**Background**

Makers of desktop printers and small positioning stages need a standard motor that turns a belt pulley by counted steps, without position feedback. We need a two-phase NEMA 17 stepper motor for them. It competes on price and must be cheap. We expect to sell 200,000 a year.

**Goals**

- 1.8 degrees a step; 4 V and 1.2 A a phase; 9.6 W with both phases on.
- Six leads, so that users can wire it unipolar or bipolar.
- Holding torque of 0.26 N m unipolar, and 0.33 N m bipolar at the same power.
- At least 0.1 N m at 600 rev/min (2,000 steps a second).
- Belt pull of 20 N across the shaft tip, and 10 N along the shaft either way without it shifting.
- Mass of 300 g at most.

**Constraints**

- The machine's plate has a 22 mm pilot hole, and M3 screws on a 31 mm square that enter the motor by up to 5 mm. The motor's flange is 42 mm square.
- The pulley has a 5 mm plain bore and needs the shaft to end 20 mm from the mounting face.
- Behind the plate there is room for a body 46 mm square and 45 mm deep. The leads may leave through one side.
- The driver regulates current from a 24 V rail. Its socket is a six-way JST XH header, 2.5 mm pitch.
- A 25 N pull on the bundle of leads must not reach the winding.
- The motor may stand at full current without end, in air of 40 °C, on an aluminium plate of 100 × 100 × 3 mm. The winding must stay below 130 °C (class B).
- Indoor use, IP30.

**Design reasoning**

**What the numbers ask for**

A step of 1.8 degrees means 200 steps a turn. At 600 rev/min that is 2,000 steps a second, or 0.5 ms each. The pulley's 20 N acts 20 mm in front of the mounting face, so it levers on the bearings. The hardest thermal case is standstill: 2 × 4 V × 1.2 A = 9.6 W, all of it heat.

**Where 200 steps come from**

A can-type motor with a magnet ring would need 100 magnetic poles. On a 26 mm rotor each would be 26π / 100 = 0.82 mm wide, too fine to magnetise well. A toothed rotor without a magnet makes the fine step, but all its flux must come from the current, and heat already limits that.

I choose the hybrid: two toothed steel packs with one axially magnetised ring between them. Fifty teeth and two phases give 360 / (50 × 4) = 1.8 degrees. The second pack stands half a tooth from the first. Eight stator poles at 45 degrees are 6.25 rotor teeth apart, so neighbouring poles sit a quarter tooth out of step and belong to alternate phases.

The magnet is a bought NdFeB ring, 24 × 8.2 × 2 mm. Each rotor pack is 8 mm long and 25.9 mm across, in a stator 18 mm long with a 26 mm bore. The air gap is 0.05 mm. With bore H6 and rotor h6 it can grow to 0.063 mm.

**Fitting copper into 42 mm**

A housing tube round the stator would be the simple way to centre everything. With a 1.5 mm wall it would take more than half of the coil's 2.8 mm radial depth. So the laminations themselves are the outside of the body, 42 mm square.

Pole necks are 3.6 mm wide. The yoke behind a slot is 2.1 mm on the flats, more than the 1.8 mm that half a pole's flux needs.

Six leads call for a tap in each phase, so every pole carries two half coils of 40 turns. The wire is 0.25 mm, 0.275 over its enamel. One half winding is 160 turns of about 58 mm, or 9.3 m and 3.3 ohms, which gives 4 V at 1.2 A. Two times 50 turns of 0.28 mm wire would fill about 88% of the coil's section, which a needle cannot wind. The chosen turns fill 57%.

The coils are thicker toward the yoke, 3.3 mm against 2.8. That leaves a lane of 1.9 mm for the winding needle behind a slot mouth of 1.7 mm. The same section at an even thickness would leave 1.6 mm.

I estimate the inductance at 3 mH. From 24 V the current then rises in 3 mH × 1.2 A / 24 V = 0.15 ms, well inside a step. Wired bipolar in series, 12 mH and 0.85 A take 0.43 ms.

**Holding a gap of 0.05 mm**

The tie screws have 0.2 mm of play all round in their holes, four times the gap, so they cannot centre anything. Instead each cap has four lugs that reach 2 mm over the stator's corners. The corners are ground to 50 mm h5 in the same holding as the bore. Inside the lugs the cap is turned to 49.99 mm, a transition fit, in one chucking with its bearing pocket. The two stay coaxial within a zone of 0.02 mm.

The caps are die-cast in aluminium A380. Zinc would cast as well, but the pair would weigh about 110 g instead of 45 and bring the motor to 335 g.

**Bearings inside the coil ends**

If the bearings stood beyond the winding's pegs and pins, which rise 6.6 and 6.3 mm above the stator, the body would grow from 39 to about 48 mm. I put them inside the ring of coil ends, 2 mm from the stator's faces. Their centres are 27 mm apart, and the shaft tip is 26.5 mm beyond the front one. The belt's 20 N becomes 20 × 53.5 / 27 = 40 N on the front bearing and 20 N on the rear. Two 625-ZZ C3 bearings carry that, with a static rating of about 380 N each.

A wave washer behind the rear bearing pushes the rotor forward: 0.7 mm of travel × 28 N/mm = 20 N. Its room varies by 0.5 mm each way, which alone would let the preload fall to 6 N, less than the 10 N of thrust. None, one or two 0.3 mm shims, chosen by a probe, keep it between 14 and 25 N.

**The shaft clocks the rotor**

The shaft is stainless 303, turned and ground. A collar 8 mm across and 2.1 mm long stops both packs, centres the magnet and keeps the press force off it. The packs sit on knurled 7 mm seats, where 0.33 N m makes 94 N at the seat's radius.

One flat runs along both seats. In the sheets, the matching flat stands 1.8 degrees from a tooth. Two identical packs put on face to face therefore stand 3.6 degrees apart, half a tooth, and one die makes both. At the limits of both flats they are 0.01 mm loose over a half width of 1.8 mm. That is 0.3 degrees a pack, or 0.6 between packs.

The weakest section is the 4.7 mm relief at the front bearing's shoulder. There 20 N at the tip gives about 48 MPa in bending before any notch effect, and 0.33 N m gives 16 MPa in torsion. Even tripled for the notch, they combine to 166 MPa, under the roughly 240 MPa of 303's fatigue strength.

**Tools that 200,000 a year can pay for**

The sheets are 0.5 mm electrical steel M400-50A from a progressive die. Half-sheared dimples lock them together without welds. The last sheet of each stack has its dimples pierced, so that the stack ends flat. Both insulators are moulded in PA6 V0, with slot liners that taper from 0.76 to 0.6 mm for draft. The coils are needle-wound in place.

**Six leads out through one wall**

Each phase is wound on three pins in the rear insulator. A C-shaped board of 0.8 mm FR4 lies over the coil ends and joins the six pins to the six leads. The leads pass through a rubber bush in the rear cap. Its ways are 1.0 mm across for leads of 1.3 mm, so they grip for about 4.4 mm before a pull reaches the solder. A polyester ring insulates the cap's floor. The leads end in a JST XHP-6 plug, which we crimp on before the motor is sold.

**Assembly and service**

1. Stack and grind the stator, push in the insulators, wind and varnish the coils, and solder on the board with its leads.
2. Press the packs onto the shaft with the magnet glued between them, grind the rotor between the shaft's centres, and press on the bearings.
3. Put the stator into the front cap, then the rotor, not yet magnetised so that nothing pulls it aside.
4. Probe for shims, fit the rear cap over the bush, and tighten four M3 × 30 screws to 0.5 N m.
5. Magnetise the closed motor with one pulse, test it, fit the label and crimp on the plug.

There is nothing to service inside. A worn motor is replaced whole.

**Check against the brief**

- Step, voltage, current, power and six leads: met by design, at 1.8 degrees, 4 V, 1.2 A and 9.6 W.
- Holding torque: to be tested. I estimate 0.28 N m unipolar and 0.35 bipolar, so the margin is thin. If it fails, the stack must be longer.
- Torque at 600 rev/min: to be tested; estimated at 0.13 N m unipolar. Bipolar is still to be worked out.
- Belt pull: to be tested. Shaft and bearings carry it, but the rotor must also stay clear of the bore under it, so every motor is tried for rubbing.
- Thrust: met on its own; the least preload is 14 N against 10 N. Together with the belt pull it is to be tested, since a radial load on a ball bearing with play also pushes its rings apart along the shaft. If the rotor shifts, the washer must be stiffer.
- Mass: met, at an estimated 270 g against 300.
- Room: met. The body is 39 mm deep against 45, and 42 mm square against 46; the bush reaches 22 mm from the axis, against 23 allowed.
- Plate and pulley: met. The pilot is 21.98 mm, the hole square 31 mm, and the 4.995 mm shaft ends 20 mm from the face. The user's screws have 6.5 mm of depth against 5.
- Driver: met; the plug fits its socket.
- Lead pull: to be tested; the grip is estimated at 30 N against 25.
- Winding temperature: hot copper raises the loss by 36%. With 4 K/W for the plate and 1.6 K/W from copper to iron, the rise is 9.6 × 1.36 × 5.6 = 73 K, so 113 °C. To be tested.
- IP30: met on the drawing. Shielded bearings close both shaft holes to 0.25 mm, against a 2.5 mm probe, and the bush closes the notch.
- Price: not costed; parts, tools and grinding must be priced before release.

Limits of use and open points:

- In free air or on plastic, the driver must drop to 70% of the current at standstill.
- The gap is open: with every limit met at once, clearances and offsets take about 0.045 of its 0.05 mm, before the bearings' run-out. The scatter must be worked out, and the pockets held tighter if rotors can rub.
- The user's screws share their threads with the tie screws, so a screw that enters more than 6.5 mm meets one.
- The insulators need a heat-stabilised grade of PA6 beside a winding at 113 °C. So far only PA6 V0 is specified, so the grade must be added.

design.py (build123d, millimetres) builds the pieces and their assembly, and ends with product, the parts list, where each made piece names the folder of its shop programs. Its other words: bodies: what moves as one, the first standing still; joins: how the copies of a body hold; joints: a tree, each at 0 in the pose drawn; flexible: thin and springy; springs: their two ends; cables: drawn only; order: each copy with the way it comes from, and how far; show: about six seconds of the product at work; part_of: the larger machine; in_place: wound, tied or threaded where it sits; carries: the load of its use; yearly: how many are made in a year; spec: the ratings, loads, sizes and flows of such a product; drives: what moves each axis; tools: tool points with their payload; tolerances: datums, sizes and fits that matter, by piece.

FILE: design.py
"""Two-phase hybrid stepper motor, NEMA 17: 1.8 degrees a step, 4 V, 1.2 A, six leads."""
from functools import cache
from math import atan2, cos, degrees, radians, sin, tan

from build123d import *


# ---- Outside. Each piece has z along the motor's axis; on caps and insulators z = 0 is the stator's end face.
FRAME = 42  # NEMA 17 flange
HOLE_SQUARE = 31  # NEMA 17 hole pattern
PILOT_D, PILOT_H, PILOT_PLAY = 22, 2, 0.02  # NEMA 17 pilot, h8
SHAFT_D, SHAFT_OUT, SHAFT_PLAY = 5, 20, 0.005  # NEMA 17 shaft, h7; its tip from the mounting face
FRONT_L, STACK_L, REAR_L = 11, 18, 10
STATOR_CORNER_D, CAP_CORNER_D = 50, 52.5
LUG_H, LUG_FROM = 2, 13  # over the stator's corners; as cast they begin so far from the middle of a flat
GROOVE_D, GROOVE_DEPTH = 27, 0.5
FRONT_HOLE_D = 13
REAR_HOLE_D = 8
RECESS_R, RECESS_DEPTH = 3.5, 2.5
CORNER_CHAMFER, CHAMFER = 0.5, 0.3
LABEL_L, LABEL_W, LABEL_R, LABEL_T = 24, 15, 1, 0.1

# ---- Caps, inside
HOLLOW_FLAT, HOLLOW_DEPTH, HOLLOW_R = 19.4, 8, 1.5
BOSS_D, BOSS_TOP = 20.4, 1.5
PAD_D, PAD_TOP = 9.4, 6  # under each screw seat
NOTCH_W, NOTCH_DEPTH = 11.4, 7.7  # for the lead bush
REGISTER_D = STATOR_CORNER_D - 0.01  # a transition fit on the stator's ground h5 corners: the lugs spring and centre it
RELIEF, RELIEF_W = 0.15, 0.3  # at the lugs' root and the shaft's shoulders, for the sharp edge that seats there
CAST_R, ROOT_R, STOCK = 0.8, 0.5, 0.4
DRAFT_OUT, DRAFT_IN, PARTING = 1, 3.5, -STOCK / 2
SCREW_D, SCREW_L, SCREW_PITCH, SCREW_HOLE_D = 3, 30, 0.5, 3.4
SCREW_HEAD_D, SCREW_HEAD_H = 5.6, 2.4
CROSS_W, CROSS_DEPTH = 0.6, 1.6

# ---- Magnetic circuit
SHEET_T = 0.5
POLES, POLE_TEETH, STATOR_TOOTH_PITCH = 8, 6, 6.9
BORE_D, AIR_GAP = 26, 0.05  # the least gap: the bore is H6 and the rotor h6
YOKE_FLAT, SHOE_FLAT, NECK_W, MOUTH_W, SLOT_R = 18.9, 14.3, 3.6, 1.7, 0.3
STATOR_GAP_W, STATOR_GAP_DEPTH = 0.9, 0.7
ROTOR_TEETH, ROTOR_GAP_W, ROTOR_FLANK, ROTOR_ROOT_R = 50, 1, 15, 0.35
ROTOR_D = BORE_D - 2 * AIR_GAP
MAGNET_D, MAGNET_BORE, MAGNET_T, GLUE_T = 24, 8.2, 2, 0.05  # the shaft's collar centres it
PACK_L = (STACK_L - MAGNET_T) / 2
QUARTER_TOOTH = 90 / ROTOR_TEETH  # from the bore's flat to a tooth: two packs face to face stand half a tooth apart
STATOR_SHEETS, PACK_SHEETS = round(STACK_L / SHEET_T), round(PACK_L / SHEET_T)
DIMPLE_D, DIMPLE_H, DIMPLE_GRIP = 1.5, 0.25, 0.02
STATOR_DIMPLE_R, STATOR_DIMPLE_OFF = 22.4, 12.5  # degrees to each side of a screw
ROTOR_DIMPLE_R, ROTOR_DIMPLES = 9.5, 5

# ---- Shaft and bearings
SEAT_D, SEAT_GRIP = 7, 0.05  # under the packs; its knurl raises crests to about 7.1
SEAT_FLAT, FLAT_LEAD = 3, 0.2  # from the axis: one flat along both seats clocks the packs; it falls off beyond them
FLAT_GRIP = 0.05  # the sheets' flat stands so much nearer the axis: it squares each pack before the knurl bites
HUB_D, HUB_L, SEAT_LEAD = 6.9, 22, 0.3  # beyond the seats it guides the packs on, and its ends stop the bearings
STOP_D, STOP_L = 8, MAGNET_T + 2 * GLUE_T  # the collar between the seats: it stops both packs and keeps the press off the magnet
JOURNAL_D = SHAFT_D + 0.003  # k5: it takes 0.001 to 0.009 of the bearings' C3 clearance of 0.008 to 0.023
SHAFT_CHAMFER = 0.5
SHAFT_TAIL, CENTRE_D = 8.5, 1.5  # the end behind the stator, and the centres for grinding
BEARING_D, BEARING_W, INNER_RING_D = 16, 5, 8.5  # 625-ZZ
SHIELD_BORE, SHIELD_D, SHIELD_SUNK = 9, 13.6, 0.15
BALL_D, BALL_CIRCLE_D, BALL_PLAY = 2.8, 10.3, 0.01
POCKET_D = BEARING_D + 0.01  # H7: the outer rings slide
# The washer's room varies by 0.5 each way at most: stator 0.25, pockets 0.1, bearings 0.12, hub 0.03. None, one or two shims bring that to 0.2.
SHIM_D, SHIM_BORE, SHIM_T = 15.8, 11.5, 0.3
# 28 N a mm: 20 N fitted (14 to 25) against 10 N of rated thrust. A push on the shaft lays it flat at 32 N and 1320 MPa, without a set.
WAVE_D, WAVE_BORE, WAVE_T, WAVES = 15.5, 11.5, 0.35, 2
WAVE_FITTED, WAVE_DRAWN, WAVE_FREE = 0.8, 1.1, 1.5
BEARING_FROM = (HUB_L - STACK_L) / 2
BEARING_END = BEARING_FROM + BEARING_W
FRONT_POCKET, REAR_POCKET = BEARING_END, BEARING_END + WAVE_FITTED + SHIM_T
SHAFT_L = SHAFT_TAIL + STACK_L + FRONT_L + SHAFT_OUT
SHAFT_MID = SHAFT_TAIL + STACK_L / 2
SEAT_END = STOP_L / 2 + PACK_L  # from the collar's middle
JOURNAL_END = SHAFT_MID + HUB_L / 2 + BEARING_W + SHAFT_CHAMFER

# ---- Insulators, winding, board and leads
LINER_T, LINER_PLAY, LINER_DRAFT = 0.8, 0.04, 0.5
COVER_T = 0.6  # over the poles' ends
LINER_L, LINER_R, LINER_MOUTH_W, COVER_BORE_D = STACK_L / 2 - 0.2, 0.3, 2, 27.6
RIM_FLAT, RIM_H, RIM_GAP_W = 19.1, 4.8, 4  # the rim is cut down to the posts at each corner, where the needle circles them
GATE_FLAT = YOKE_FLAT - LINER_PLAY  # one side of the rim is flush with its liners: the gate's stub stays clear of the cap
CHEEK_T, CHEEK_TOP_T, CHEEK_W, CHEEK_TOP_W, CHEEK_H = 0.9, 0.7, 9.4, 7.4, 4.2
POST_R, POST_D, POST_H = 18.9, 2, 3
PEG_D, PEG_H = 1.2, 3.6  # on the front posts
PIN_D, PIN_L, PIN_DEPTH, PIN_GRIP, PIN_TIP = 0.8, 5.5, 2.2, 0.06, 0.2  # in the rear posts
PIN_ANGLES = (22.5, 67.5, -22.5, 112.5, 202.5, 157.5)  # start, tap and finish of phase A, then of phase B
COIL_IN, COIL_OUT, COIL_R = 15.3, YOKE_FLAT - LINER_T, 0.6
CHEEK_BUILD, RIM_BUILD = 2.8, 3.3  # a coil is wound thicker toward the yoke, so that the needle's lane stays wider than the slot's mouth
WIRE_D = 0.275  # 0.25 copper and its enamel; 80 turns fill 57% of a coil's section
BOARD_T, BOARD_FLAT, BOARD_BORE, BOARD_END, BOARD_R = 0.8, 18.7, 26.6, 36, 0.8  # it ends so many degrees below the axis
PIN_HOLE_D, LEAD_HOLE_D, LEAD_HOLE_Y = 1.05, 0.7, 14.6  # plated
LEADS, LEAD_D, LEAD_PITCH = 6, 1.3, 1.5
CORE_D, STRIPPED = 0.5, 1.5  # a lead's bare end bends down into its hole
LEAD_Z = RIM_H + BOARD_T + LEAD_D / 2
WAY_D, FUNNEL = 1, 0.2  # each lead has its own way through the bush, narrower than itself
BUSH_FROM, BUSH_SQUEEZE, BUSH_PLAY = 17.4, 0.2, 0.2  # its inner end; how much larger than the notch it is all round; room to board and rim
COLLAR_W, COLLAR_H, COLLAR_FROM = 12.8, 1, 3.8
LIP_T = 0.9
FILM_W, FILM_ACROSS, FILM_BORE, FILM_T = 35.5, 32, 23.5, 0.25
PLUG_PITCH, PLUG_W, PLUG_L, PLUG_H, PLUG_KEY = 2.5, 17.3, 7.8, 4.1, 0.8  # JST XHP-6
PLUG_ENTRY, PLUG_PIN, PLUG_DEPTH, PLUG_GRIP_H = 1.8, 0.9, 2, 5.7

# ---- Limits of the fits that centre the rotor: under and over the size as drawn
REGISTER_FIT, POCKET_H7, JOURNAL_K5 = (-0.01, 0.008), (-0.01, 0.008), (-0.002, 0.003)
CAP_COAXIAL, STATOR_COAXIAL = 0.02, 0.012  # the zone of a register about its pocket, and of the stator's bore about its corners
SHAFT_FLAT_PLACE, SHEET_FLAT_PLACE = 0.025, 0.035  # each way from the axis: the flats set the packs half a tooth apart

POLE_PITCH = 360 / POLES
ON_BASE = (Align.CENTER, Align.CENTER, Align.MIN)
UNDER_TOP = (Align.CENTER, Align.CENTER, Align.MAX)


def polar(r, angle):
    return r * cos(radians(angle)), r * sin(radians(angle))


SCREWS = [(sx * HOLE_SQUARE / 2, sy * HOLE_SQUARE / 2) for sx, sy in ((1, 1), (-1, 1), (-1, -1), (1, -1))]
STATOR_DIMPLES = [polar(STATOR_DIMPLE_R, 45 + 90 * k + side * STATOR_DIMPLE_OFF) for k in range(4) for side in (-1, 1)]
ROTOR_DIMPLE_SPOTS = [polar(ROTOR_DIMPLE_R, k * 360 / ROTOR_DIMPLES) for k in range(ROTOR_DIMPLES)]
PINS = [polar(POST_R, angle) for angle in PIN_ANGLES]
LEAD_XS = [(k - (LEADS - 1) / 2) * LEAD_PITCH for k in range(LEADS)]
LEAD_HOLES = [(x, LEAD_HOLE_Y) for x in LEAD_XS]


# ---- Sketches that several pieces share
def frame_outline(corner_d):
    """The square frame with its corners cut to a circle."""
    with BuildSketch() as outline:
        Rectangle(FRAME, FRAME)
        Circle(corner_d / 2, mode=Mode.INTERSECT)
    return outline.sketch


def octagon(flat, corner_r=0):
    """An octagon with a side across each pole, flat from the axis."""
    with BuildSketch() as outline:
        RegularPolygon(flat, POLES, major_radius=False, rotation=POLE_PITCH / 2)
        if corner_r:
            fillet(outline.vertices(), corner_r)
    return outline.sketch


def winding_slots(inset, corner_r):
    """The eight rooms between yoke, pole necks and pole shoes, made smaller all round by inset."""
    with BuildSketch() as slots:
        add(octagon(YOKE_FLAT - inset))
        RegularPolygon(SHOE_FLAT + inset, POLES, major_radius=False, mode=Mode.SUBTRACT)
        with PolarLocations(YOKE_FLAT, POLES):
            Rectangle(YOKE_FLAT, NECK_W + 2 * inset, mode=Mode.SUBTRACT)
        fillet(slots.vertices(), corner_r)
    return slots.sketch


def slot_mouths(width):
    """The openings through which the winding needle passes."""
    with BuildSketch() as mouths:
        with PolarLocations(SHOE_FLAT, POLES, start_angle=POLE_PITCH / 2):
            Rectangle(4, width)
    return mouths.sketch


def turned(points):
    """A half section (radius, z) to revolve about the axis."""
    with BuildSketch(Plane.XZ) as section:
        Polygon(*points, align=None)
    return section.sketch


# ---- Caps
def cap_envelope(top):
    """A cap's solid outside as cast. The die parts within the seat's stock; the corners run on as lugs."""
    with BuildSketch(Plane.XY.offset(-STOCK)) as between_lugs:
        Circle(STATOR_CORNER_D / 2 - STOCK)
        Rectangle(2 * FRAME, 2 * LUG_FROM)
        Rectangle(2 * LUG_FROM, 2 * FRAME)
    outline = Plane.XY.offset(PARTING) * frame_outline(CAP_CORNER_D)
    with BuildPart() as envelope:
        extrude(outline, amount=top - PARTING, taper=DRAFT_OUT)
        extrude(outline, amount=-LUG_H - STOCK - PARTING, taper=DRAFT_OUT)
        extrude(between_lugs.sketch, amount=-LUG_H - STOCK, taper=-2 * DRAFT_IN, mode=Mode.SUBTRACT)
    return envelope.part


def cap_hollow(pads=False):
    """The room for the coil ends, round the bearing boss; pads thicken the floor under the screw seats."""
    slope = tan(radians(DRAFT_IN))
    with BuildPart() as hollow:
        extrude(Plane.XY.offset(-STOCK) * octagon(HOLLOW_FLAT, HOLLOW_R), amount=HOLLOW_DEPTH + STOCK, taper=DRAFT_IN)
        with Locations((0, 0, BOSS_TOP - STOCK)):
            Cone(BOSS_D / 2, BOSS_D / 2 + HOLLOW_DEPTH * slope, HOLLOW_DEPTH, align=ON_BASE, mode=Mode.SUBTRACT)
        if pads:
            with BuildSketch(Plane.XY.offset(PAD_TOP)):
                with Locations(*SCREWS):
                    Circle(PAD_D / 2)
            extrude(amount=HOLLOW_DEPTH - PAD_TOP, taper=-2 * DRAFT_IN, mode=Mode.SUBTRACT)
        fillet(hollow.edges().group_by(Axis.Z)[-1], CAST_R)
    return hollow.part


def cored_bore(pocket_end, hole_d, top):
    """The core pin that forms the bearing pocket and the shaft hole, with stock for boring."""
    slope, start, floor = tan(radians(DRAFT_IN)), BOSS_TOP - STOCK, pocket_end - STOCK
    pocket_r, hole_r = BEARING_D / 2 - STOCK, hole_d / 2 - STOCK
    with BuildSketch() as pin:
        Polygon((0, start), (pocket_r, start), (pocket_r - (floor - start) * slope, floor), (hole_r, floor), (hole_r - (top - floor) * slope, top), (0, top), align=None)
        fillet(pin.vertices().group_by(Axis.Y)[1].sort_by(Axis.X)[-1], ROOT_R)
    return Plane.XZ * pin.sketch


def bored_inside(pocket_end, hole_d, top):
    """What is cut in one chucking: lug tips, register, stator seat, boss, bearing pocket and shaft hole."""
    register_r, pocket_r, boss_r, far = REGISTER_D / 2, POCKET_D / 2, BOSS_D / 2 + 1, CAP_CORNER_D / 2 + 1
    return turned([(0, -2 * LUG_H), (far, -2 * LUG_H), (far, -LUG_H), (register_r + CHAMFER, -LUG_H), (register_r, CHAMFER - LUG_H),
                   (register_r, -2 * RELIEF_W), (register_r + RELIEF, -RELIEF_W), (register_r + RELIEF, 0),
                   (boss_r, 0), (boss_r, BOSS_TOP), (pocket_r + CHAMFER, BOSS_TOP), (pocket_r, BOSS_TOP + CHAMFER), (pocket_r, pocket_end),
                   (hole_d / 2, pocket_end), (hole_d / 2, top), (0, top)])


@cache
def front_envelope():
    """The front cap's outside as cast, with the pilot and the groove round it."""
    face, floor, top = FRONT_L + STOCK, FRONT_L - GROOVE_DEPTH, FRONT_L + PILOT_H + STOCK
    pilot_r, slope = PILOT_D / 2 + STOCK, tan(radians(DRAFT_IN))
    with BuildPart() as envelope:
        add(cap_envelope(face))
        revolve(turned([(0, floor), (GROOVE_D / 2 - GROOVE_DEPTH, floor), (GROOVE_D / 2 + STOCK, face), (0, face)]), Axis.Z, mode=Mode.SUBTRACT)
        revolve(turned([(0, floor), (pilot_r + (top - floor) * slope, floor), (pilot_r, top), (0, top)]), Axis.Z)
    return envelope.part


@cache
def front_casting():
    with BuildPart() as casting:
        add(front_envelope())
        add(cap_hollow(), mode=Mode.SUBTRACT)
        revolve(cored_bore(FRONT_POCKET, FRONT_HOLE_D, FRONT_L + PILOT_H + STOCK), Axis.Z, mode=Mode.SUBTRACT)
    return casting.part


FACE_CORNER_R = CAP_CORNER_D / 2 - FRONT_L * tan(radians(DRAFT_OUT)) - CORNER_CHAMFER


def make_front_cap():
    top, pilot_r, hole_r = FRONT_L + PILOT_H, (PILOT_D - PILOT_PLAY) / 2, FRONT_HOLE_D / 2
    with BuildPart() as cap:
        add(front_casting())
        revolve(bored_inside(FRONT_POCKET, FRONT_HOLE_D, top + 1), Axis.Z, mode=Mode.SUBTRACT)
        # Mounting face, pilot and their chamfers
        revolve(turned([(0, top - CHAMFER), (hole_r, top - CHAMFER), (hole_r + CHAMFER, top), (pilot_r - CHAMFER, top), (pilot_r, top - CHAMFER), (pilot_r, FRONT_L),
                        (FACE_CORNER_R, FRONT_L), (FACE_CORNER_R + 2, FRONT_L - 2), (FACE_CORNER_R + 2, top + 1), (0, top + 1)]), Axis.Z, mode=Mode.SUBTRACT)
        # M3 right through: the tie screws take it from behind, the mounting screws from the front
        for mouth in (Plane.XY.offset(FRONT_L), -Plane.XY):
            with Locations(mouth), Locations(*SCREWS):
                CounterSinkHole(SCREW_D / 2, SCREW_HOLE_D / 2, depth=FRONT_L / 2 + 1, counter_sink_angle=90)
    return cap.part


@cache
def rear_envelope():
    """The rear cap's outside as cast, with its corners sunk for the screw heads."""
    with BuildPart() as recesses:
        with BuildSketch(Plane.XY.offset(REAR_L - RECESS_DEPTH)):
            with GridLocations(HOLE_SQUARE + 4 * RECESS_R, HOLE_SQUARE + 4 * RECESS_R, 2, 2):
                RectangleRounded(6 * RECESS_R, 6 * RECESS_R, RECESS_R)
        extrude(amount=RECESS_DEPTH + 1, taper=-DRAFT_IN)
        fillet(recesses.edges().group_by(Axis.Z)[0], ROOT_R)
    with BuildPart() as envelope:
        add(cap_envelope(REAR_L))
        add(recesses.part, mode=Mode.SUBTRACT)
        fillet(envelope.edges().group_by(Axis.Z)[-1], CORNER_CHAMFER)
    return envelope.part


def notch_outline(start, grown=0):
    """The lead notch, seen from outside; the bush has the same outline, grown by its squeeze."""
    slope = tan(radians(DRAFT_IN))
    wide, narrow, top = NOTCH_W / 2 + grown - start * slope, NOTCH_W / 2 + grown - NOTCH_DEPTH * slope, NOTCH_DEPTH + grown
    with BuildSketch(Plane.XZ) as outline:
        Polygon((-wide, start), (wide, start), (narrow, top), (-narrow, top), align=None)
        fillet(outline.vertices().group_by(Axis.Y)[-1], CAST_R)
    return outline.sketch


@cache
def rear_casting():
    with BuildPart() as casting:
        add(rear_envelope())
        add(cap_hollow(pads=True), mode=Mode.SUBTRACT)
        revolve(cored_bore(REAR_POCKET, REAR_HOLE_D, REAR_L), Axis.Z, mode=Mode.SUBTRACT)
        extrude(Pos(0, BUSH_FROM, 0) * notch_outline(-STOCK), amount=5, dir=(0, 1, 0), mode=Mode.SUBTRACT)
    return casting.part


def make_rear_cap():
    with BuildPart() as cap:
        add(rear_casting())
        revolve(bored_inside(REAR_POCKET, REAR_HOLE_D, REAR_L + 1), Axis.Z, mode=Mode.SUBTRACT)
        with Locations(Plane.XY.offset(REAR_L - RECESS_DEPTH)), Locations(*SCREWS):
            CounterSinkHole(SCREW_HOLE_D / 2, SCREW_HOLE_D / 2 + CHAMFER, depth=REAR_L, counter_sink_angle=90)
    return cap.part


# ---- Laminations
def stator_opening(bore_d):
    """The rotor's room with the gaps between the teeth of each pole."""
    with BuildSketch() as opening:
        Circle(bore_d / 2)
        with PolarLocations(0, POLES):
            spread = (POLE_TEETH - 1) * STATOR_TOOTH_PITCH
            with PolarLocations(BORE_D / 2, POLE_TEETH - 1, start_angle=(STATOR_TOOTH_PITCH - spread) / 2, angular_range=spread):
                SlotOverall(2 * STATOR_GAP_DEPTH, STATOR_GAP_W)
    return opening.sketch


@cache
def stator_sheet():
    with BuildSketch() as sheet:
        add(frame_outline(STATOR_CORNER_D))
        add(winding_slots(0, SLOT_R), mode=Mode.SUBTRACT)
        add(slot_mouths(MOUTH_W), mode=Mode.SUBTRACT)
        add(stator_opening(BORE_D), mode=Mode.SUBTRACT)
        with Locations(*SCREWS):
            Circle(SCREW_HOLE_D / 2, mode=Mode.SUBTRACT)
    return sheet.sketch


def rotor_outline(outside_d):
    """Fifty teeth with slanted flanks and round roots."""
    slope = tan(radians(ROTOR_FLANK))
    depth = ROTOR_GAP_W / 2 / slope
    with BuildSketch() as gap:
        Polygon((-depth, 0), (1, -(depth + 1) * slope), (1, (depth + 1) * slope), align=None)
        fillet(gap.vertices().sort_by(Axis.X)[0], ROTOR_ROOT_R)
    with BuildSketch() as outline:
        Circle(outside_d / 2)
        with PolarLocations(ROTOR_D / 2, ROTOR_TEETH, start_angle=90 - QUARTER_TOOTH):
            add(gap.sketch, mode=Mode.SUBTRACT)
    return outline.sketch


def rotor_bore():
    """Round, with a flat on +y."""
    with BuildSketch() as bore:
        Circle((SEAT_D - SEAT_GRIP) / 2)
        with Locations((0, SEAT_FLAT - FLAT_GRIP)):
            Rectangle(SEAT_D, SEAT_D, align=(Align.CENTER, Align.MIN), mode=Mode.SUBTRACT)
    return bore.sketch


@cache
def rotor_sheet():
    with BuildSketch() as sheet:
        add(rotor_outline(ROTOR_D))
        add(rotor_bore(), mode=Mode.SUBTRACT)
    return sheet.sketch


def lamination(sheet, dimples):
    """A sheet with half-sheared dimples: each peg locks into the pit of the next sheet."""
    with BuildPart() as plate:
        extrude(sheet, amount=SHEET_T)
        with Locations(*dimples):
            Cylinder(DIMPLE_D / 2, DIMPLE_H, align=ON_BASE, mode=Mode.SUBTRACT)
            with Locations((0, 0, SHEET_T)):
                Cylinder((DIMPLE_D + DIMPLE_GRIP) / 2, DIMPLE_H, align=ON_BASE)
    return plate.part


def end_lamination(sheet, dimples):
    """The last sheet of a stack has its dimples pierced, so that the stack ends flat."""
    with BuildPart() as plate:
        extrude(sheet, amount=SHEET_T)
        with Locations(*dimples):
            Hole(DIMPLE_D / 2)
    return plate.part


def make_stator_lamination():
    return lamination(stator_sheet(), STATOR_DIMPLES)


def make_stator_end_lamination():
    """The rotor goes in at this end, where the bore has a lead-in."""
    with BuildPart() as plate:
        add(end_lamination(stator_sheet(), STATOR_DIMPLES))
        with Locations((0, 0, SHEET_T)):
            Cone(BORE_D / 2 + CHAMFER - SHEET_T, BORE_D / 2 + CHAMFER, SHEET_T, align=UNDER_TOP, mode=Mode.SUBTRACT)
    return plate.part


def make_rotor_lamination():
    return lamination(rotor_sheet(), ROTOR_DIMPLE_SPOTS)


def make_rotor_end_lamination():
    return end_lamination(rotor_sheet(), ROTOR_DIMPLE_SPOTS)


# ---- Rotor and bearings
def hub_steps():
    """Radius and distance from the collar's middle, alike on both sides: collar, seat, guide, shoulder and the journal's relief."""
    stop, shoulder, seat_r, hub_r, r = STOP_L / 2, HUB_L / 2, SEAT_D / 2, HUB_D / 2, JOURNAL_D / 2
    return [(STOP_D / 2, stop), (seat_r - RELIEF, stop), (seat_r - RELIEF, stop + RELIEF_W), (seat_r, stop + 2 * RELIEF_W),
            (seat_r, SEAT_END), (hub_r, SEAT_END + SEAT_LEAD), (hub_r, shoulder - CHAMFER), (hub_r - CHAMFER, shoulder),
            (r - RELIEF, shoulder), (r - RELIEF, shoulder + RELIEF_W), (r, shoulder + 3 * RELIEF_W)]


def make_shaft():
    """z = 0 is the rear end. Knurl and flat carry the torque; the front bearing slides over the output end and grips its journal."""
    r, out_r, centre_depth = JOURNAL_D / 2, (SHAFT_D - SHAFT_PLAY) / 2, CENTRE_D / 2 / tan(radians(30))
    with BuildPart() as shaft:
        revolve(turned([(0, centre_depth), (CENTRE_D / 2, 0), (r - SHAFT_CHAMFER, 0), (r, SHAFT_CHAMFER),
                        *((radius, SHAFT_MID - z) for radius, z in reversed(hub_steps())), *((radius, SHAFT_MID + z) for radius, z in hub_steps()),
                        (r, JOURNAL_END), (out_r, JOURNAL_END + SEAT_LEAD),
                        (out_r, SHAFT_L - SHAFT_CHAMFER), (out_r - SHAFT_CHAMFER, SHAFT_L), (CENTRE_D / 2, SHAFT_L), (0, SHAFT_L - centre_depth)]), Axis.Z)
        with BuildSketch(Plane.YZ):
            half = [(SEAT_FLAT, SEAT_END), (SEAT_FLAT - FLAT_LEAD, HUB_L / 2), (STOP_D, HUB_L / 2)]
            Polygon(*((y, SHAFT_MID + z) for y, z in reversed(half)), *((y, SHAFT_MID - z) for y, z in half), align=None)
        extrude(amount=STOP_D, both=True, mode=Mode.SUBTRACT)
    return shaft.part


def ring(outside_d, bore_d, length):
    with BuildPart() as part:
        Cylinder(outside_d / 2, length, align=ON_BASE)
        Hole(bore_d / 2)
    return part.part


def make_magnet():
    return ring(MAGNET_D, MAGNET_BORE, MAGNET_T)


def make_shim():
    return ring(SHIM_D, SHIM_BORE, SHIM_T)


def make_bearing_inner_ring():
    with BuildPart() as inner:
        add(ring(INNER_RING_D, SHAFT_D, BEARING_W))
        with Locations((0, 0, BEARING_W / 2)):
            Torus(BALL_CIRCLE_D / 2, BALL_D / 2 + BALL_PLAY, mode=Mode.SUBTRACT)  # raceway
    return inner.part


def make_bearing_outer_ring():
    """With both shields."""
    # The balls are drawn as one ring in the raceway
    with BuildPart() as outer:
        Cylinder(BEARING_D / 2, BEARING_W, align=ON_BASE)
        chamfer(outer.edges().filter_by(GeomType.CIRCLE), CHAMFER)
        Hole(SHIELD_BORE / 2)
        with Locations((0, 0, 0), (0, 0, BEARING_W)):
            Cylinder(SHIELD_D / 2, 2 * SHIELD_SUNK, mode=Mode.SUBTRACT)
        with Locations((0, 0, BEARING_W / 2)):
            Torus(BALL_CIRCLE_D / 2, BALL_D / 2)
    return outer.part


def make_wave_washer():
    """Part way down from its free height: the rear bearing presses it on to WAVE_FITTED."""
    with BuildPart() as washer:
        for start in (0, 180):
            for angle in range(start, start + 181, 10):
                lift = WAVE_T / 2 + (WAVE_DRAWN - WAVE_T) * (1 - cos(radians(WAVES * angle))) / 2
                with BuildSketch(Plane.XZ.rotated((0, 0, angle))):
                    with Locations(((WAVE_D + WAVE_BORE) / 4, lift)):
                        Rectangle((WAVE_D - WAVE_BORE) / 2, WAVE_T)
            loft()
    return washer.part


# ---- Winding
@cache
def insulator():
    """Slot liners below the stator's face; pole covers, coil cheeks, rim and corner posts above it."""
    with BuildSketch() as liners:
        add(winding_slots(LINER_PLAY, 2 * SLOT_R))
        add(winding_slots(LINER_T, LINER_R), mode=Mode.SUBTRACT)
        add(slot_mouths(LINER_MOUTH_W), mode=Mode.SUBTRACT)
    with BuildSketch() as covers:
        add(octagon(COIL_OUT + COVER_T))
        add(winding_slots(LINER_T, LINER_R), mode=Mode.SUBTRACT)
        add(slot_mouths(LINER_MOUTH_W), mode=Mode.SUBTRACT)
        Circle(COVER_BORE_D / 2, mode=Mode.SUBTRACT)
    with BuildPart() as cheek:
        for z, thick, wide in ((0, CHEEK_T, CHEEK_W), (CHEEK_H, CHEEK_TOP_T, CHEEK_TOP_W)):
            with BuildSketch(Plane.XY.offset(z)):
                with Locations((COIL_IN - CHEEK_T / 2, 0)):
                    Rectangle(thick, wide)
        loft()
    with BuildPart() as body:
        extrude(octagon(RIM_FLAT, CAST_R), amount=RIM_H, taper=DRAFT_IN)
        extrude(octagon(COIL_OUT), amount=RIM_H, taper=-LINER_DRAFT, mode=Mode.SUBTRACT)
        with BuildSketch(Plane.XY.offset(POST_H)):
            with PolarLocations(POST_R, POLES, start_angle=POLE_PITCH / 2):
                Rectangle(RIM_GAP_W, RIM_GAP_W)
        extrude(amount=RIM_H - POST_H, taper=-DRAFT_IN, mode=Mode.SUBTRACT)
        with BuildSketch():  # flat for the gate
            with Locations((GATE_FLAT, 0)):
                Rectangle(RIM_GAP_W, FRAME, align=(Align.MIN, Align.CENTER))
        extrude(amount=RIM_H, taper=-LINER_DRAFT, mode=Mode.SUBTRACT)
        extrude(covers.sketch, amount=COVER_T)
        extrude(liners.sketch, amount=-LINER_L, taper=LINER_DRAFT)
        with PolarLocations(0, POLES):
            add(cheek.part)
        with PolarLocations(POST_R, POLES, start_angle=POLE_PITCH / 2):
            Cone(POST_D / 2 + POST_H * tan(radians(DRAFT_OUT)), POST_D / 2, POST_H, align=ON_BASE)
    return body.part


def make_front_insulator():
    """The links from coil to coil are hooked behind its pegs."""
    with BuildPart() as body:
        add(insulator())
        with Locations((0, 0, POST_H)), PolarLocations(POST_R, POLES, start_angle=POLE_PITCH / 2):
            Cone(PEG_D / 2, PEG_D / 2 - PEG_H * tan(radians(DRAFT_OUT)), PEG_H, align=ON_BASE)
    return body.part


def make_rear_insulator():
    """Six posts take the terminal pins."""
    with BuildPart() as body:
        add(insulator())
        with Locations((0, 0, POST_H)), Locations(*PINS):
            Cylinder((PIN_D - PIN_GRIP) / 2, PIN_DEPTH, align=UNDER_TOP, mode=Mode.SUBTRACT)
    return body.part


def make_terminal_pin():
    with BuildPart() as pin:
        Cylinder(PIN_D / 2, PIN_L, align=ON_BASE)
        chamfer(pin.edges().filter_by(GeomType.CIRCLE), PIN_TIP)
    return pin.part


def make_coil():
    """Two half coils of 40 turns, side by side round the pole on +x; z = 0 is the middle of the stack."""
    # The turns are drawn as one body
    wide, long = NECK_W + 2 * LINER_T, STACK_L + 2 * COVER_T
    with BuildPart() as coil:
        with BuildSketch(Plane.YZ.offset(COIL_OUT)):
            RectangleRounded(wide + 2 * RIM_BUILD, long + 2 * RIM_BUILD, RIM_BUILD + COIL_R)
        extrude(amount=COIL_IN - COIL_OUT, taper=degrees(atan2(RIM_BUILD - CHEEK_BUILD, COIL_OUT - COIL_IN)))
        Box(FRAME, wide, long, mode=Mode.SUBTRACT)
        fillet([edge for end in (0, -1) for edge in coil.faces().sort_by(Axis.X)[end].outer_wire().edges()], COIL_R)
        chamfer([edge for end in (0, -1) for edge in coil.faces().sort_by(Axis.X)[end].inner_wires()[0].edges()], LINER_R)
    return coil.part


def board_outline():
    """Open toward the side away from the leads, and set back round the bush."""
    with BuildSketch() as outline:
        add(octagon(BOARD_FLAT))
        Circle(BOARD_BORE / 2, mode=Mode.SUBTRACT)
        Polygon((0, 0), polar(FRAME, 180 + BOARD_END), polar(FRAME, -BOARD_END), align=None, mode=Mode.SUBTRACT)
        fillet(outline.vertices().filter_by(lambda corner: abs(corner.Y) > 1), BOARD_R)
        with Locations((0, BUSH_FROM - BUSH_PLAY)):
            RectangleRounded(NOTCH_W, FRAME, ROOT_R, align=(Align.CENTER, Align.MIN), mode=Mode.SUBTRACT)
    return outline.sketch


def make_connection_board():
    with BuildPart() as board:
        extrude(board_outline(), amount=BOARD_T)
        with Locations(*PINS):
            Hole(PIN_HOLE_D / 2)
        with Locations(*LEAD_HOLES):
            Hole(LEAD_HOLE_D / 2)
    return board.part


def film_outline():
    with BuildSketch() as outline:
        Rectangle(FILM_W, FILM_W)
        Rectangle(FILM_ACROSS, FILM_ACROSS, rotation=45, mode=Mode.INTERSECT)
        fillet(outline.vertices(), HOLLOW_R)
    return outline.sketch


def make_insulating_ring():
    with BuildPart() as film:
        extrude(film_outline(), amount=FILM_T)
        Hole(FILM_BORE / 2)
    return film.part


def lead_ways():
    """Six round ways, each with a funnel at its outer end. They grip the leads all round and take a pull off the board."""
    mouth = FRAME / 2 + COLLAR_H
    with BuildPart() as ways:
        with Locations(Plane.XZ.offset(-mouth)), Locations(*((x, LEAD_Z) for x in LEAD_XS)):
            Cylinder(WAY_D / 2, mouth - BUSH_FROM, align=ON_BASE)
            Cone(LEAD_D / 2, WAY_D / 2, FUNNEL, align=ON_BASE)
    return ways.part


def make_lead_bush():
    """In the rear cap's coordinates and at its free size: the cap squeezes it against the stator. A collar outside and a lip inside hold it on the wall."""
    wall_in = HOLLOW_FLAT - (NOTCH_DEPTH + STOCK) * tan(radians(DRAFT_IN))
    top, over_rim, over_board = NOTCH_DEPTH + BUSH_SQUEEZE, RIM_H + BUSH_PLAY, RIM_H + BOARD_T + BUSH_PLAY
    with BuildPart() as bush:
        extrude(Pos(0, FRAME / 2, 0) * notch_outline(0, BUSH_SQUEEZE), amount=FRAME / 2 - HOLLOW_FLAT, dir=(0, -1, 0))
        extrude(Pos(0, FRAME / 2, 0) * notch_outline(over_rim), amount=FRAME / 2 - BUSH_FROM, dir=(0, -1, 0))
        with BuildSketch(Plane.XZ.offset(-FRAME / 2)):
            with Locations((0, (COLLAR_FROM + top) / 2)):
                RectangleRounded(COLLAR_W, top - COLLAR_FROM, CAST_R)
        extrude(amount=-COLLAR_H)
        fillet(bush.edges().group_by(Axis.Y)[-1], CHAMFER)
        with Locations((0, wall_in - LIP_T / 2, over_board)):
            Box(COLLAR_W, LIP_T, HOLLOW_DEPTH - CAST_R - over_board, align=ON_BASE)
        add(lead_ways(), mode=Mode.SUBTRACT)
    return bush.part


# ---- Screws, label and plug
def make_tie_screw():
    with BuildPart() as screw:
        Cylinder(SCREW_HEAD_D / 2, SCREW_HEAD_H, align=ON_BASE)
        fillet(screw.edges().sort_by(Axis.Z)[-1], SCREW_HEAD_H / 2)
        Cylinder(SCREW_D / 2, SCREW_L, align=UNDER_TOP)
        chamfer(screw.edges().sort_by(Axis.Z)[0], CHAMFER)
        for plane in (Plane.XZ, Plane.YZ):  # cross recess
            with BuildSketch(plane):
                with Locations((0, SCREW_HEAD_H)):
                    Trapezoid(SCREW_D, CROSS_DEPTH, 55, rotation=180, align=(Align.CENTER, Align.MIN))
            extrude(amount=CROSS_W / 2, both=True, mode=Mode.SUBTRACT)
    return screw.part


def label_outline():
    with BuildSketch() as outline:
        RectangleRounded(LABEL_W, LABEL_L, LABEL_R)
    return outline.sketch


def make_label():
    with BuildPart() as label:
        extrude(label_outline(), amount=LABEL_T)
    return label.part


def make_plug():
    """The leads enter at y = 0; two ribs key it in the driver's socket, and a ridge gives a grip."""
    with BuildPart() as plug:
        Box(PLUG_W, PLUG_L, PLUG_H, align=(Align.CENTER, Align.MIN, Align.MIN))
        with Locations((0, 0, PLUG_H)), GridLocations((LEADS - 1) * PLUG_PITCH, 0, 2, 1):
            Box(PLUG_KEY, PLUG_L, PLUG_KEY, align=(Align.CENTER, Align.MIN, Align.MIN))
        Box(PLUG_W, PLUG_KEY, PLUG_GRIP_H, align=(Align.CENTER, Align.MIN, Align.MIN))
        for y, side in ((0, PLUG_ENTRY), (PLUG_L, PLUG_PIN)):
            with Locations((0, y, PLUG_H / 2)), GridLocations(PLUG_PITCH, 0, LEADS, 1):
                Box(side, 2 * PLUG_DEPTH, side, mode=Mode.SUBTRACT)
    return plug.part


# ---- Places. The motor lies on a flat, its mounting face at x = 0 and its shaft toward +x.
AXIS_Z = FRAME / 2
STACK_FRONT, STACK_REAR = -FRONT_L, -FRONT_L - STACK_L
STACK_MID = (STACK_FRONT + STACK_REAR) / 2
PLUG_AT = (-44, 42, 0)


def front(z, turn=0):
    """z beyond the stator's front face, looking forward."""
    return Location(Plane((STACK_FRONT + z, 0, AXIS_Z), x_dir=(0, 1, 0), z_dir=(1, 0, 0))) * Rot(0, 0, turn)


def rear(z, turn=0):
    """z beyond the stator's rear face, looking backward."""
    return Location(Plane((STACK_REAR - z, 0, AXIS_Z), x_dir=(0, -1, 0), z_dir=(-1, 0, 0))) * Rot(0, 0, turn)

PACK_FROM = -STACK_L / 2 - SEAT_END  # each pack's outer face, from the stator's far face; its end sheet lies on the collar

if __name__ == "__main__":
    stator_lamination, rotor_lamination, rotor_end_lamination = make_stator_lamination(), make_rotor_lamination(), make_rotor_end_lamination()
    pin, inner_ring, outer_ring, coil, tie_screw = make_terminal_pin(), make_bearing_inner_ring(), make_bearing_outer_ring(), make_coil(), make_tie_screw()
    assembly = Compound(children=[
        front(0) * make_front_cap(),  # Front cap-1
        rear(0) * make_rear_cap(),  # Rear cap-1
        *[rear(k * SHEET_T - STACK_L) * stator_lamination for k in range(STATOR_SHEETS - 1)],  # Stator lamination
        rear(-SHEET_T) * make_stator_end_lamination(),  # Stator end lamination-1
        front(0) * make_front_insulator(),  # Front insulator-1
        rear(0) * make_rear_insulator(),  # Rear insulator-1
        *[rear(POST_H - PIN_DEPTH) * Pos(x, y) * pin for x, y in PINS],  # Terminal pin
        *[rear(-STACK_L / 2, k * POLE_PITCH) * coil for k in range(POLES)],  # Coil
        rear(RIM_H) * make_connection_board(),  # Connection board-1
        rear(HOLLOW_DEPTH - FILM_T) * make_insulating_ring(),  # Insulating ring-1
        rear(0) * make_lead_bush(),  # Lead bush-1
        front(-STACK_L - SHAFT_TAIL) * make_shaft(),  # Shaft-1
        *[end(PACK_FROM + k * SHEET_T) * rotor_lamination for end in (rear, front) for k in range(PACK_SHEETS - 1)],  # Rotor lamination
        *[end(PACK_FROM + PACK_L - SHEET_T) * rotor_end_lamination for end in (rear, front)],  # Rotor end lamination
        front(-(STACK_L + MAGNET_T) / 2) * make_magnet(),  # Magnet-1
        *[end(BEARING_FROM) * inner_ring for end in (front, rear)],  # Bearing inner ring
        *[end(BEARING_FROM) * outer_ring for end in (front, rear)],  # Bearing outer ring
        rear(REAR_POCKET - SHIM_T) * make_shim(),  # Shim-1
        rear(REAR_POCKET - SHIM_T - WAVE_DRAWN) * make_wave_washer(),  # Wave washer-1
        *[rear(REAR_L - RECESS_DEPTH) * Pos(x, y) * tie_screw for x, y in SCREWS],  # Tie screw
        Location(Plane.XZ.offset(FRAME / 2)) * Pos(STACK_MID, AXIS_Z) * make_label(),  # Label-1
        Pos(*PLUG_AT) * make_plug(),  # Plug-1
    ])


# ---- Leads and winding wire
def way(place, point, heading):
    """A cable's point and heading, given in the coordinates of a cap."""
    at = (place * Pos(*point)).position
    return ["stator", [round(v, 2) for v in at], [round(v, 3) for v in (place * Pos(*point) * Pos(*heading)).position - at]]


LEAD_COLOURS = ("black", "#1c2b52", "#2f5a3c", "white", "#6e2a26", "#e6dfb4")
LOOP_TOPS = (48, 48.3, 48.6, 49.8, 49.8, 49.4)
LOOP_BACK, LOOP_SPAN, LOOP_DRIFT = 5.4, 10.4, 1.5
FLOOR_RADIUS = 8  # the leads' way down to the plug


def lead(k):
    """From the board up through the bush, over the rear face and down to the plug."""
    x, y, top = STACK_REAR - LEAD_Z, LEAD_XS[k], LOOP_TOPS[k]
    down_x, plug_x = x - LOOP_SPAN, PLUG_AT[0] + (k - (LEADS - 1) / 2) * PLUG_PITCH
    return {"d": LEAD_D, "finish": LEAD_COLOURS[k] + " plastic", "through": [
        ["stator", [x, y, AXIS_Z + LEAD_HOLE_Y + STRIPPED], [0, 0, 1]],
        ["stator", [x, y, FRAME + COLLAR_H], [0, 0, 1]],
        ["stator", [x - LOOP_BACK, y + LOOP_DRIFT / 3, top], [-1, 0.1, 0]],
        ["stator", [down_x, y * 1.3 + LOOP_DRIFT, top - LOOP_BACK], [0, 0.2, -1]],
        ["stator", [(down_x + plug_x) / 2, y + FLOOR_RADIUS, 2 * FLOOR_RADIUS], [0, 0.3, -1]],
        ["stator", [plug_x, PLUG_AT[1] - 2 * FLOOR_RADIUS, PLUG_H / 2], [0, 1, 0]],
        ["stator", [plug_x, PLUG_AT[1] + PLUG_DEPTH, PLUG_H / 2], [0, 1, 0]]]}


def bare_end(x):
    """A lead's tinned core, bent down through its hole in the board and soldered underneath."""
    return {"d": CORE_D, "finish": "tin", "through": [
        way(rear(0), (x, LEAD_HOLE_Y + STRIPPED, LEAD_Z), (0, -1, 0)), way(rear(0), (x, LEAD_HOLE_Y, RIM_H + BOARD_T), (0, 0, -1)),
        way(rear(0), (x, LEAD_HOLE_Y, RIM_H - CORE_D), (0, 0, -1))]}


COIL_MID, COIL_TOP = (COIL_IN + COIL_OUT) / 2, COVER_T + (CHEEK_BUILD + RIM_BUILD) / 2


def tail(pin_angle, pole):
    """From the rear end of a coil to the pin that the winder wraps it round, between post and board."""
    side = 1 if pin_angle > pole * POLE_PITCH else -1
    start = Vector(COIL_MID, side * NECK_W / 2, COIL_TOP).rotate(Axis.Z, pole * POLE_PITCH)
    pin = Vector(*polar(POST_R, pin_angle), (POST_H + RIM_H) / 2)
    heading = (pin - start).normalized()
    return {"d": WIRE_D, "finish": "copper", "through": [way(rear(0), tuple(point), tuple(heading)) for point in (start, pin - heading * PIN_D / 2)]}


def link(pole):
    """From a coil to the next of its phase: behind two pegs, and along the rim of the pole between. Each phase has its own height."""
    (peg_x, peg_y), z = polar(POST_R, POLE_PITCH / 2), RIM_H + WIRE_D * (1 + 2 * (pole % 2))
    coil, behind = (COIL_MID, 0, COIL_TOP + WIRE_D), peg_x + PEG_D / 2 + WIRE_D
    before, after = (behind, peg_y, z), (behind, -peg_y, z)
    return {"d": 2 * WIRE_D, "finish": "copper", "through": [
        way(front(0, 180 - (pole + step) * POLE_PITCH), point, (0, -1, 0)) for step, point in ((0, coil), (0, after), (1, before), (1, after), (2, before), (2, coil))]}


def copies(name, first, last):
    return [f"{name}-{k}" for k in range(first, last + 1)]


def stacked(sheets, toward):
    """The die presses each sheet onto the one before."""
    return [{"put": [sheets[0]]}, *({"put": [sheet], "from": toward, "travel": 5} for sheet in sheets[1:])]


def on_round(diameter, angle, z):
    """A point on a round face, in its piece's coordinates."""
    return [*(round(v, 3) for v in polar(diameter / 2, angle)), z]


ON_SEAT = [(HOLLOW_FLAT + FRAME / 2) / 2, 0, 0]
ON_POCKET, ON_CORNER = on_round(POCKET_D, 0, BEARING_FROM + BEARING_W / 2), on_round(STATOR_CORNER_D, 45, SHEET_T / 4)
CAP_LIMITS = {"datums": [ON_SEAT, ON_POCKET], "features": [
    {"at": ON_POCKET, "size": POCKET_H7, "position": CAP_COAXIAL},
    {"at": on_round(REGISTER_D, 45, -LUG_H / 2), "size": REGISTER_FIT, "position": CAP_COAXIAL}]}
STATOR_LIMITS = {"datums": [ON_SEAT, ON_CORNER], "features": [
    {"at": ON_CORNER, "size": "h5"},
    {"at": on_round(BORE_D, STATOR_TOOTH_PITCH / 2, SHEET_T / 4), "size": "H6", "position": STATOR_COAXIAL}]}
ROTOR_LIMITS = {"features": [
    {"at": on_round(ROTOR_D, 90 + QUARTER_TOOTH, SHEET_T / 2), "size": "h6"},
    {"at": [0, SEAT_FLAT - FLAT_GRIP, SHEET_T / 2], "place": SHEET_FLAT_PLACE}]}
SHAFT_LIMITS = {"features": [
    *({"at": on_round(JOURNAL_D, 0, SHAFT_MID + side * (HUB_L + BEARING_W) / 2), "size": JOURNAL_K5} for side in (-1, 1)),
    {"at": [0, SEAT_FLAT, SHAFT_MID], "place": SHAFT_FLAT_PLACE}]}

STATOR_STACK = [*copies("Stator lamination", 1, STATOR_SHEETS - 1), "Stator end lamination-1"]
FRONT_PACK = [*copies("Rotor lamination", 1, PACK_SHEETS - 1), "Rotor end lamination-1"]
REAR_PACK = [*copies("Rotor lamination", PACK_SHEETS, 2 * PACK_SHEETS - 2), "Rotor end lamination-2"]
LABEL_MARGIN = round((STACK_L - LABEL_W) / 2 / SHEET_T)
COILS, TERMINALS = copies("Coil", 1, POLES), copies("Terminal pin", 1, LEADS)
FORWARD, BACKWARD = [1, 0, 0], [-1, 0, 0]

product = {
    "name": "NEMA 17 hybrid stepper motor",
    "yearly": 200000,
    "part_of": "printer or positioning stage, whose driver feeds it",
    "pieces": {
        "Front cap": {"folder": "front_cap", "material": "aluminium A380", "finish": "aluminium"},
        "Rear cap": {"folder": "rear_cap", "material": "aluminium A380", "finish": "aluminium"},
        # No sheet is finished loose: each lists the grinding and coat that it gets with its whole stack, at the step of the order that says so
        "Stator lamination": {"folder": "stator_lamination", "material": "electrical steel M400-50A", "finish": "black paint"},
        "Stator end lamination": {"folder": "stator_end_lamination", "material": "electrical steel M400-50A", "finish": "black paint"},
        "Rotor lamination": {"folder": "rotor_lamination", "material": "electrical steel M400-50A", "finish": "steel"},
        "Rotor end lamination": {"folder": "rotor_end_lamination", "material": "electrical steel M400-50A", "finish": "steel"},
        "Shaft": {"folder": "shaft", "material": "stainless steel 303", "finish": "stainless steel"},
        "Shim": {"folder": "shim", "material": "stainless steel 304", "finish": "stainless steel"},
        "Front insulator": {"folder": "front_insulator", "material": "PA6 V0", "finish": "#e8e4d4 plastic"},
        "Rear insulator": {"folder": "rear_insulator", "material": "PA6 V0", "finish": "#e8e4d4 plastic"},
        "Connection board": {"folder": "connection_board", "material": "FR4", "finish": "green plastic"},
        "Insulating ring": {"folder": "insulating_ring", "material": "PET", "finish": "white plastic"},
        "Lead bush": {"folder": "lead_bush", "material": "rubber EPDM", "finish": "dark grey rubber"},
        "Label": {"folder": "label", "material": "PET", "finish": "#e4e4e4 plastic"},
        "Coil": {"bought": "enamelled copper wire 0.25 mm class B, wound in place and varnished: 2 x 40 turns, 0.83 ohm each, 1 V 1.2 A 1.2 W", "material": "copper", "finish": "copper", "grams": 2.1},
        "Terminal pin": {"bought": f"tinned brass bobbin pin {PIN_D} x {PIN_L}, knurled, 3 A", "material": "brass", "finish": "tin", "grams": 0.02},
        "Magnet": {"bought": f"NdFeB ring magnet N35SH {MAGNET_D} x {MAGNET_BORE} x {MAGNET_T}, axial, supplied unmagnetised", "material": "NdFeB", "finish": "nickel", "grams": 6},
        "Bearing inner ring": {"bought": "BEARING 625-ZZ C3", "material": "bearing steel 100Cr6", "finish": "steel", "grams": 1.3},
        "Bearing outer ring": {"bought": "BEARING 625-ZZ C3", "material": "bearing steel 100Cr6", "finish": "steel", "grams": 3.7},
        "Wave washer": {"bought": f"wave washer {WAVE_D} x {WAVE_BORE} x {WAVE_T} for bearing preload, two waves, preset flat, free {WAVE_FREE}, 20 N at {WAVE_FITTED}",
                        "material": "spring steel", "finish": "blackened steel", "grams": 0.2, "flexible": True},
        "Tie screw": {"bought": f"ISO7045 M{SCREW_D}x{SCREW_L} with locking patch"},  # tightened to 0.5 N m
        "Plug": {"bought": "plug JST XHP-6 with 6 crimp contacts, 250 V 3 A", "material": "PA6", "finish": "white plastic", "grams": 0.8},
    },
    "bodies": {
        "stator": ["Front cap-1"],
        "rotor": ["Shaft-1", *FRONT_PACK, *REAR_PACK, "Magnet-1", *copies("Bearing inner ring", 1, 2)],
    },
    "joins": [
        *([a, b, "press"] for stack in (STATOR_STACK, FRONT_PACK, REAR_PACK) for a, b in zip(stack, stack[1:])),
        *([sheet, "Shaft-1", "press"] for pack in (FRONT_PACK, REAR_PACK) for sheet in pack[:-1]),  # the end sheets lie over the reliefs
        *(["Magnet-1", pack[-1], "glue"] for pack in (FRONT_PACK, REAR_PACK)),
        *([inner, "Shaft-1", "press"] for inner in copies("Bearing inner ring", 1, 2)),
        *([wound, former, "tie"] for wound in COILS for former in ("Front insulator-1", "Rear insulator-1")),
        *([terminal, "Rear insulator-1", "press"] for terminal in TERMINALS),
        *([terminal, "Connection board-1", "solder"] for terminal in TERMINALS),
        ["Insulating ring-1", "Rear cap-1", "glue"],
        *(["Label-1", sheet, "glue"] for sheet in STATOR_STACK[LABEL_MARGIN:-LABEL_MARGIN]),
    ],
    "joints": [{"name": "rotor", "type": "hinge", "on": "stator", "moves": "rotor", "at": [STACK_MID, 0, AXIS_Z], "axis": FORWARD}],
    # The wave washer is seated on the shim and presses on the rear bearing's outer ring
    "springs": [{"copy": "Wave washer-1", "from": ["stator", [STACK_REAR - BEARING_END - WAVE_FITTED, 0, AXIS_Z]], "to": ["stator", [STACK_REAR - BEARING_END, 0, AXIS_Z]]}],
    # Like every stepper it is rated by its holding torque at standstill with two phases on: 0.26 N m wired unipolar, 0.33 wired bipolar in series, at the same 9.6 W.
    # A load that is to move stays under the pull-out torque: about 0.18 N m unipolar at low speed, and 0.13 at 2000 steps a second.
    "drives": [{"joint": "rotor", "by": ["Stator lamination-8", "Rotor lamination-8"], "rated": 0.26, "peak": 0.33, "speed": 3600, "brake": False}],
    "tools": [{"on": "Shaft-1", "at": [SHAFT_OUT, 0, AXIS_Z], "payload_kg": 2}],
    # Supply: one rail, by the plug, from an outside stepper driver on 24 V that regulates the current and limits it in a fault:
    # 1.2 A a phase on half windings (unipolar, 4 V across 3.3 ohms), or 0.85 A on whole windings with the taps open (bipolar, 6.6 ohms).
    # Phase A: green and black leads (ends), blue (tap) -> board -> pins 1 to 3 -> coils 1, 7, 5, 3 in series, wound in turn left and right, and back in the same senses.
    # Phase B: white and yellow leads (ends), red (tap) -> board -> pins 4 to 6 -> coils 4, 2, 8, 6 likewise.
    # Heat: the varnished copper stands 1.6 K/W above the iron. The rating holds on an aluminium plate of 100 x 100 x 3 (4 K/W), where the winding rises 73 K
    # at standstill, to 113 C in air of 40 C. In free air or on plastic the driver is set to drop to 70% of the current at standstill.
    # Leads are AWG 26 in cross-linked PE (125 C, 2.2 A), contacts 3 A. The motor has no brake, encoder, sensor, fan or stop button.
    # The wire out and the wire back, between coils and at a tap, are drawn as one cable
    "cables": [
        *(lead(k) for k in range(LEADS)),
        *(bare_end(x) for x in LEAD_XS),
        *(tail(angle, pole) for angle, pole in zip(PIN_ANGLES, (0, 2, 0, 3, 5, 3))),
        *(link(pole) for pole in (2, 4, 6, 1, 7, 5)),
    ],
    "order": [
        # The die gauges its strip and adds or drops a sheet, so that the stack is 18 within 0.25.
        # Its bore, lead-in and corners are then ground in one holding. It is painted outside last, with the bands under the lugs masked.
        {"group": "stator stack", "steps": stacked(STATOR_STACK[::-1], FORWARD)},
        {"group": "pinned insulator", "steps": [
            {"put": ["Rear insulator-1"]},
            {"put": TERMINALS, "from": BACKWARD, "travel": 5}]},
        {"group": "wound stator", "steps": [
            {"put": ["@stator stack"]},
            {"put": ["Front insulator-1"], "from": FORWARD, "travel": 12},
            {"put": ["@pinned insulator"], "from": BACKWARD, "travel": 12},
            # One wire a phase: the winder wraps it on the start pin, winds four poles, wraps the tap pin, winds them again and ends on the finish pin.
            # The wraps are dip-soldered; the coils are trickle-varnished, which fills the liners' play, and baked.
            *({"put": [wound], "in_place": "wound"} for wound in COILS),
            {"put": ["Connection board-1"], "from": BACKWARD, "travel": 5}]},  # it comes with the leads, threaded through the bush and soldered in its holes
        {"group": "front pack", "steps": stacked(FRONT_PACK[::-1], FORWARD)},
        {"group": "rear pack", "steps": stacked(REAR_PACK[::-1], BACKWARD)},
        # Each pack goes on end sheet first, flat on flat, as far as the collar.
        # When the glue has cured, both packs are ground to size between the shaft's centres, true to its journals, then washed and oiled.
        {"group": "rotor core", "steps": [
            {"put": ["Shaft-1"]},
            {"put": ["@front pack"], "from": FORWARD, "travel": 42},
            {"put": ["Magnet-1"], "from": BACKWARD, "travel": 22},
            {"put": ["@rear pack"], "from": BACKWARD, "travel": 20}]},
        {"group": "rotor", "steps": [
            {"put": ["@rotor core"]},
            {"put": ["Bearing inner ring-1", "Bearing outer ring-1"], "from": FORWARD, "travel": 32},
            {"put": ["Bearing inner ring-2", "Bearing outer ring-2"], "from": BACKWARD, "travel": 10}]},
        {"put": ["Front cap-1"]},
        {"put": ["@wound stator"], "from": BACKWARD, "travel": 10},
        {"put": ["Lead bush-1"], "from": BACKWARD, "travel": 10},  # on its leads, it stands on the stator's face
        {"put": ["@rotor"], "from": BACKWARD, "travel": 58},  # not yet magnetised, so that nothing pulls it aside
        # A probe now reads the rear bearing's height over the stator, which gives the number of shims: none, one or two.
        {"group": "rear end", "steps": [
            {"put": ["Rear cap-1"]},
            {"put": ["Insulating ring-1"], "from": FORWARD, "travel": 12},
            {"put": ["Shim-1"], "from": FORWARD, "travel": 12},
            {"put": ["Wave washer-1"], "from": FORWARD, "travel": 12}]},  # a dab of grease keeps both there
        {"put": ["@rear end"], "from": BACKWARD, "travel": 14},  # its notch closes on the bush
        {"put": copies("Tie screw", 1, 4), "from": BACKWARD, "travel": 34},
        # The closed motor is magnetised by one axial pulse, and tested.
        {"put": ["Label-1"], "from": [0, -1, 0], "travel": 5},
        {"put": ["Plug-1"], "from": [0, 1, 0], "travel": 10},
    ],
    "show": [
        *({"move": {"rotor": 90 * k}, "seconds": 0.6} for k in range(1, 5)),
        {"move": {"rotor": 1080}, "seconds": 1.8, "steady": True},
        {"move": {"rotor": 0}, "seconds": 2},
    ],
    # The magnet draws the rotor through every clearance toward the narrow side of the gap. The sheets' limits hold for their stacks, as ground.
    "tolerances": {
        "Front cap": CAP_LIMITS, "Rear cap": CAP_LIMITS, "Shaft": SHAFT_LIMITS,
        "Stator lamination": STATOR_LIMITS, "Stator end lamination": STATOR_LIMITS,
        "Rotor lamination": ROTOR_LIMITS, "Rotor end lamination": ROTOR_LIMITS,
    },
    "carries": [{"on": ["Shaft-1"], "newtons": 20}],
    "spec": {
        "grams": 270,
        "volts": 4, "watts": 9.6, "ip": 30,
        "mates": [["Front cap-1", "NEMA 17"]],
        # What shaft and packs must bear: the belt's pull, and the most that the motor holds before it slips a step
        "loads": [{"on": "Shaft-1", "newtons": 20, "way": [0, 0, -1], "at": [SHAFT_OUT, 0, AXIS_Z]}, {"joint": "rotor", "newton_metres": 0.33}],
    },
}
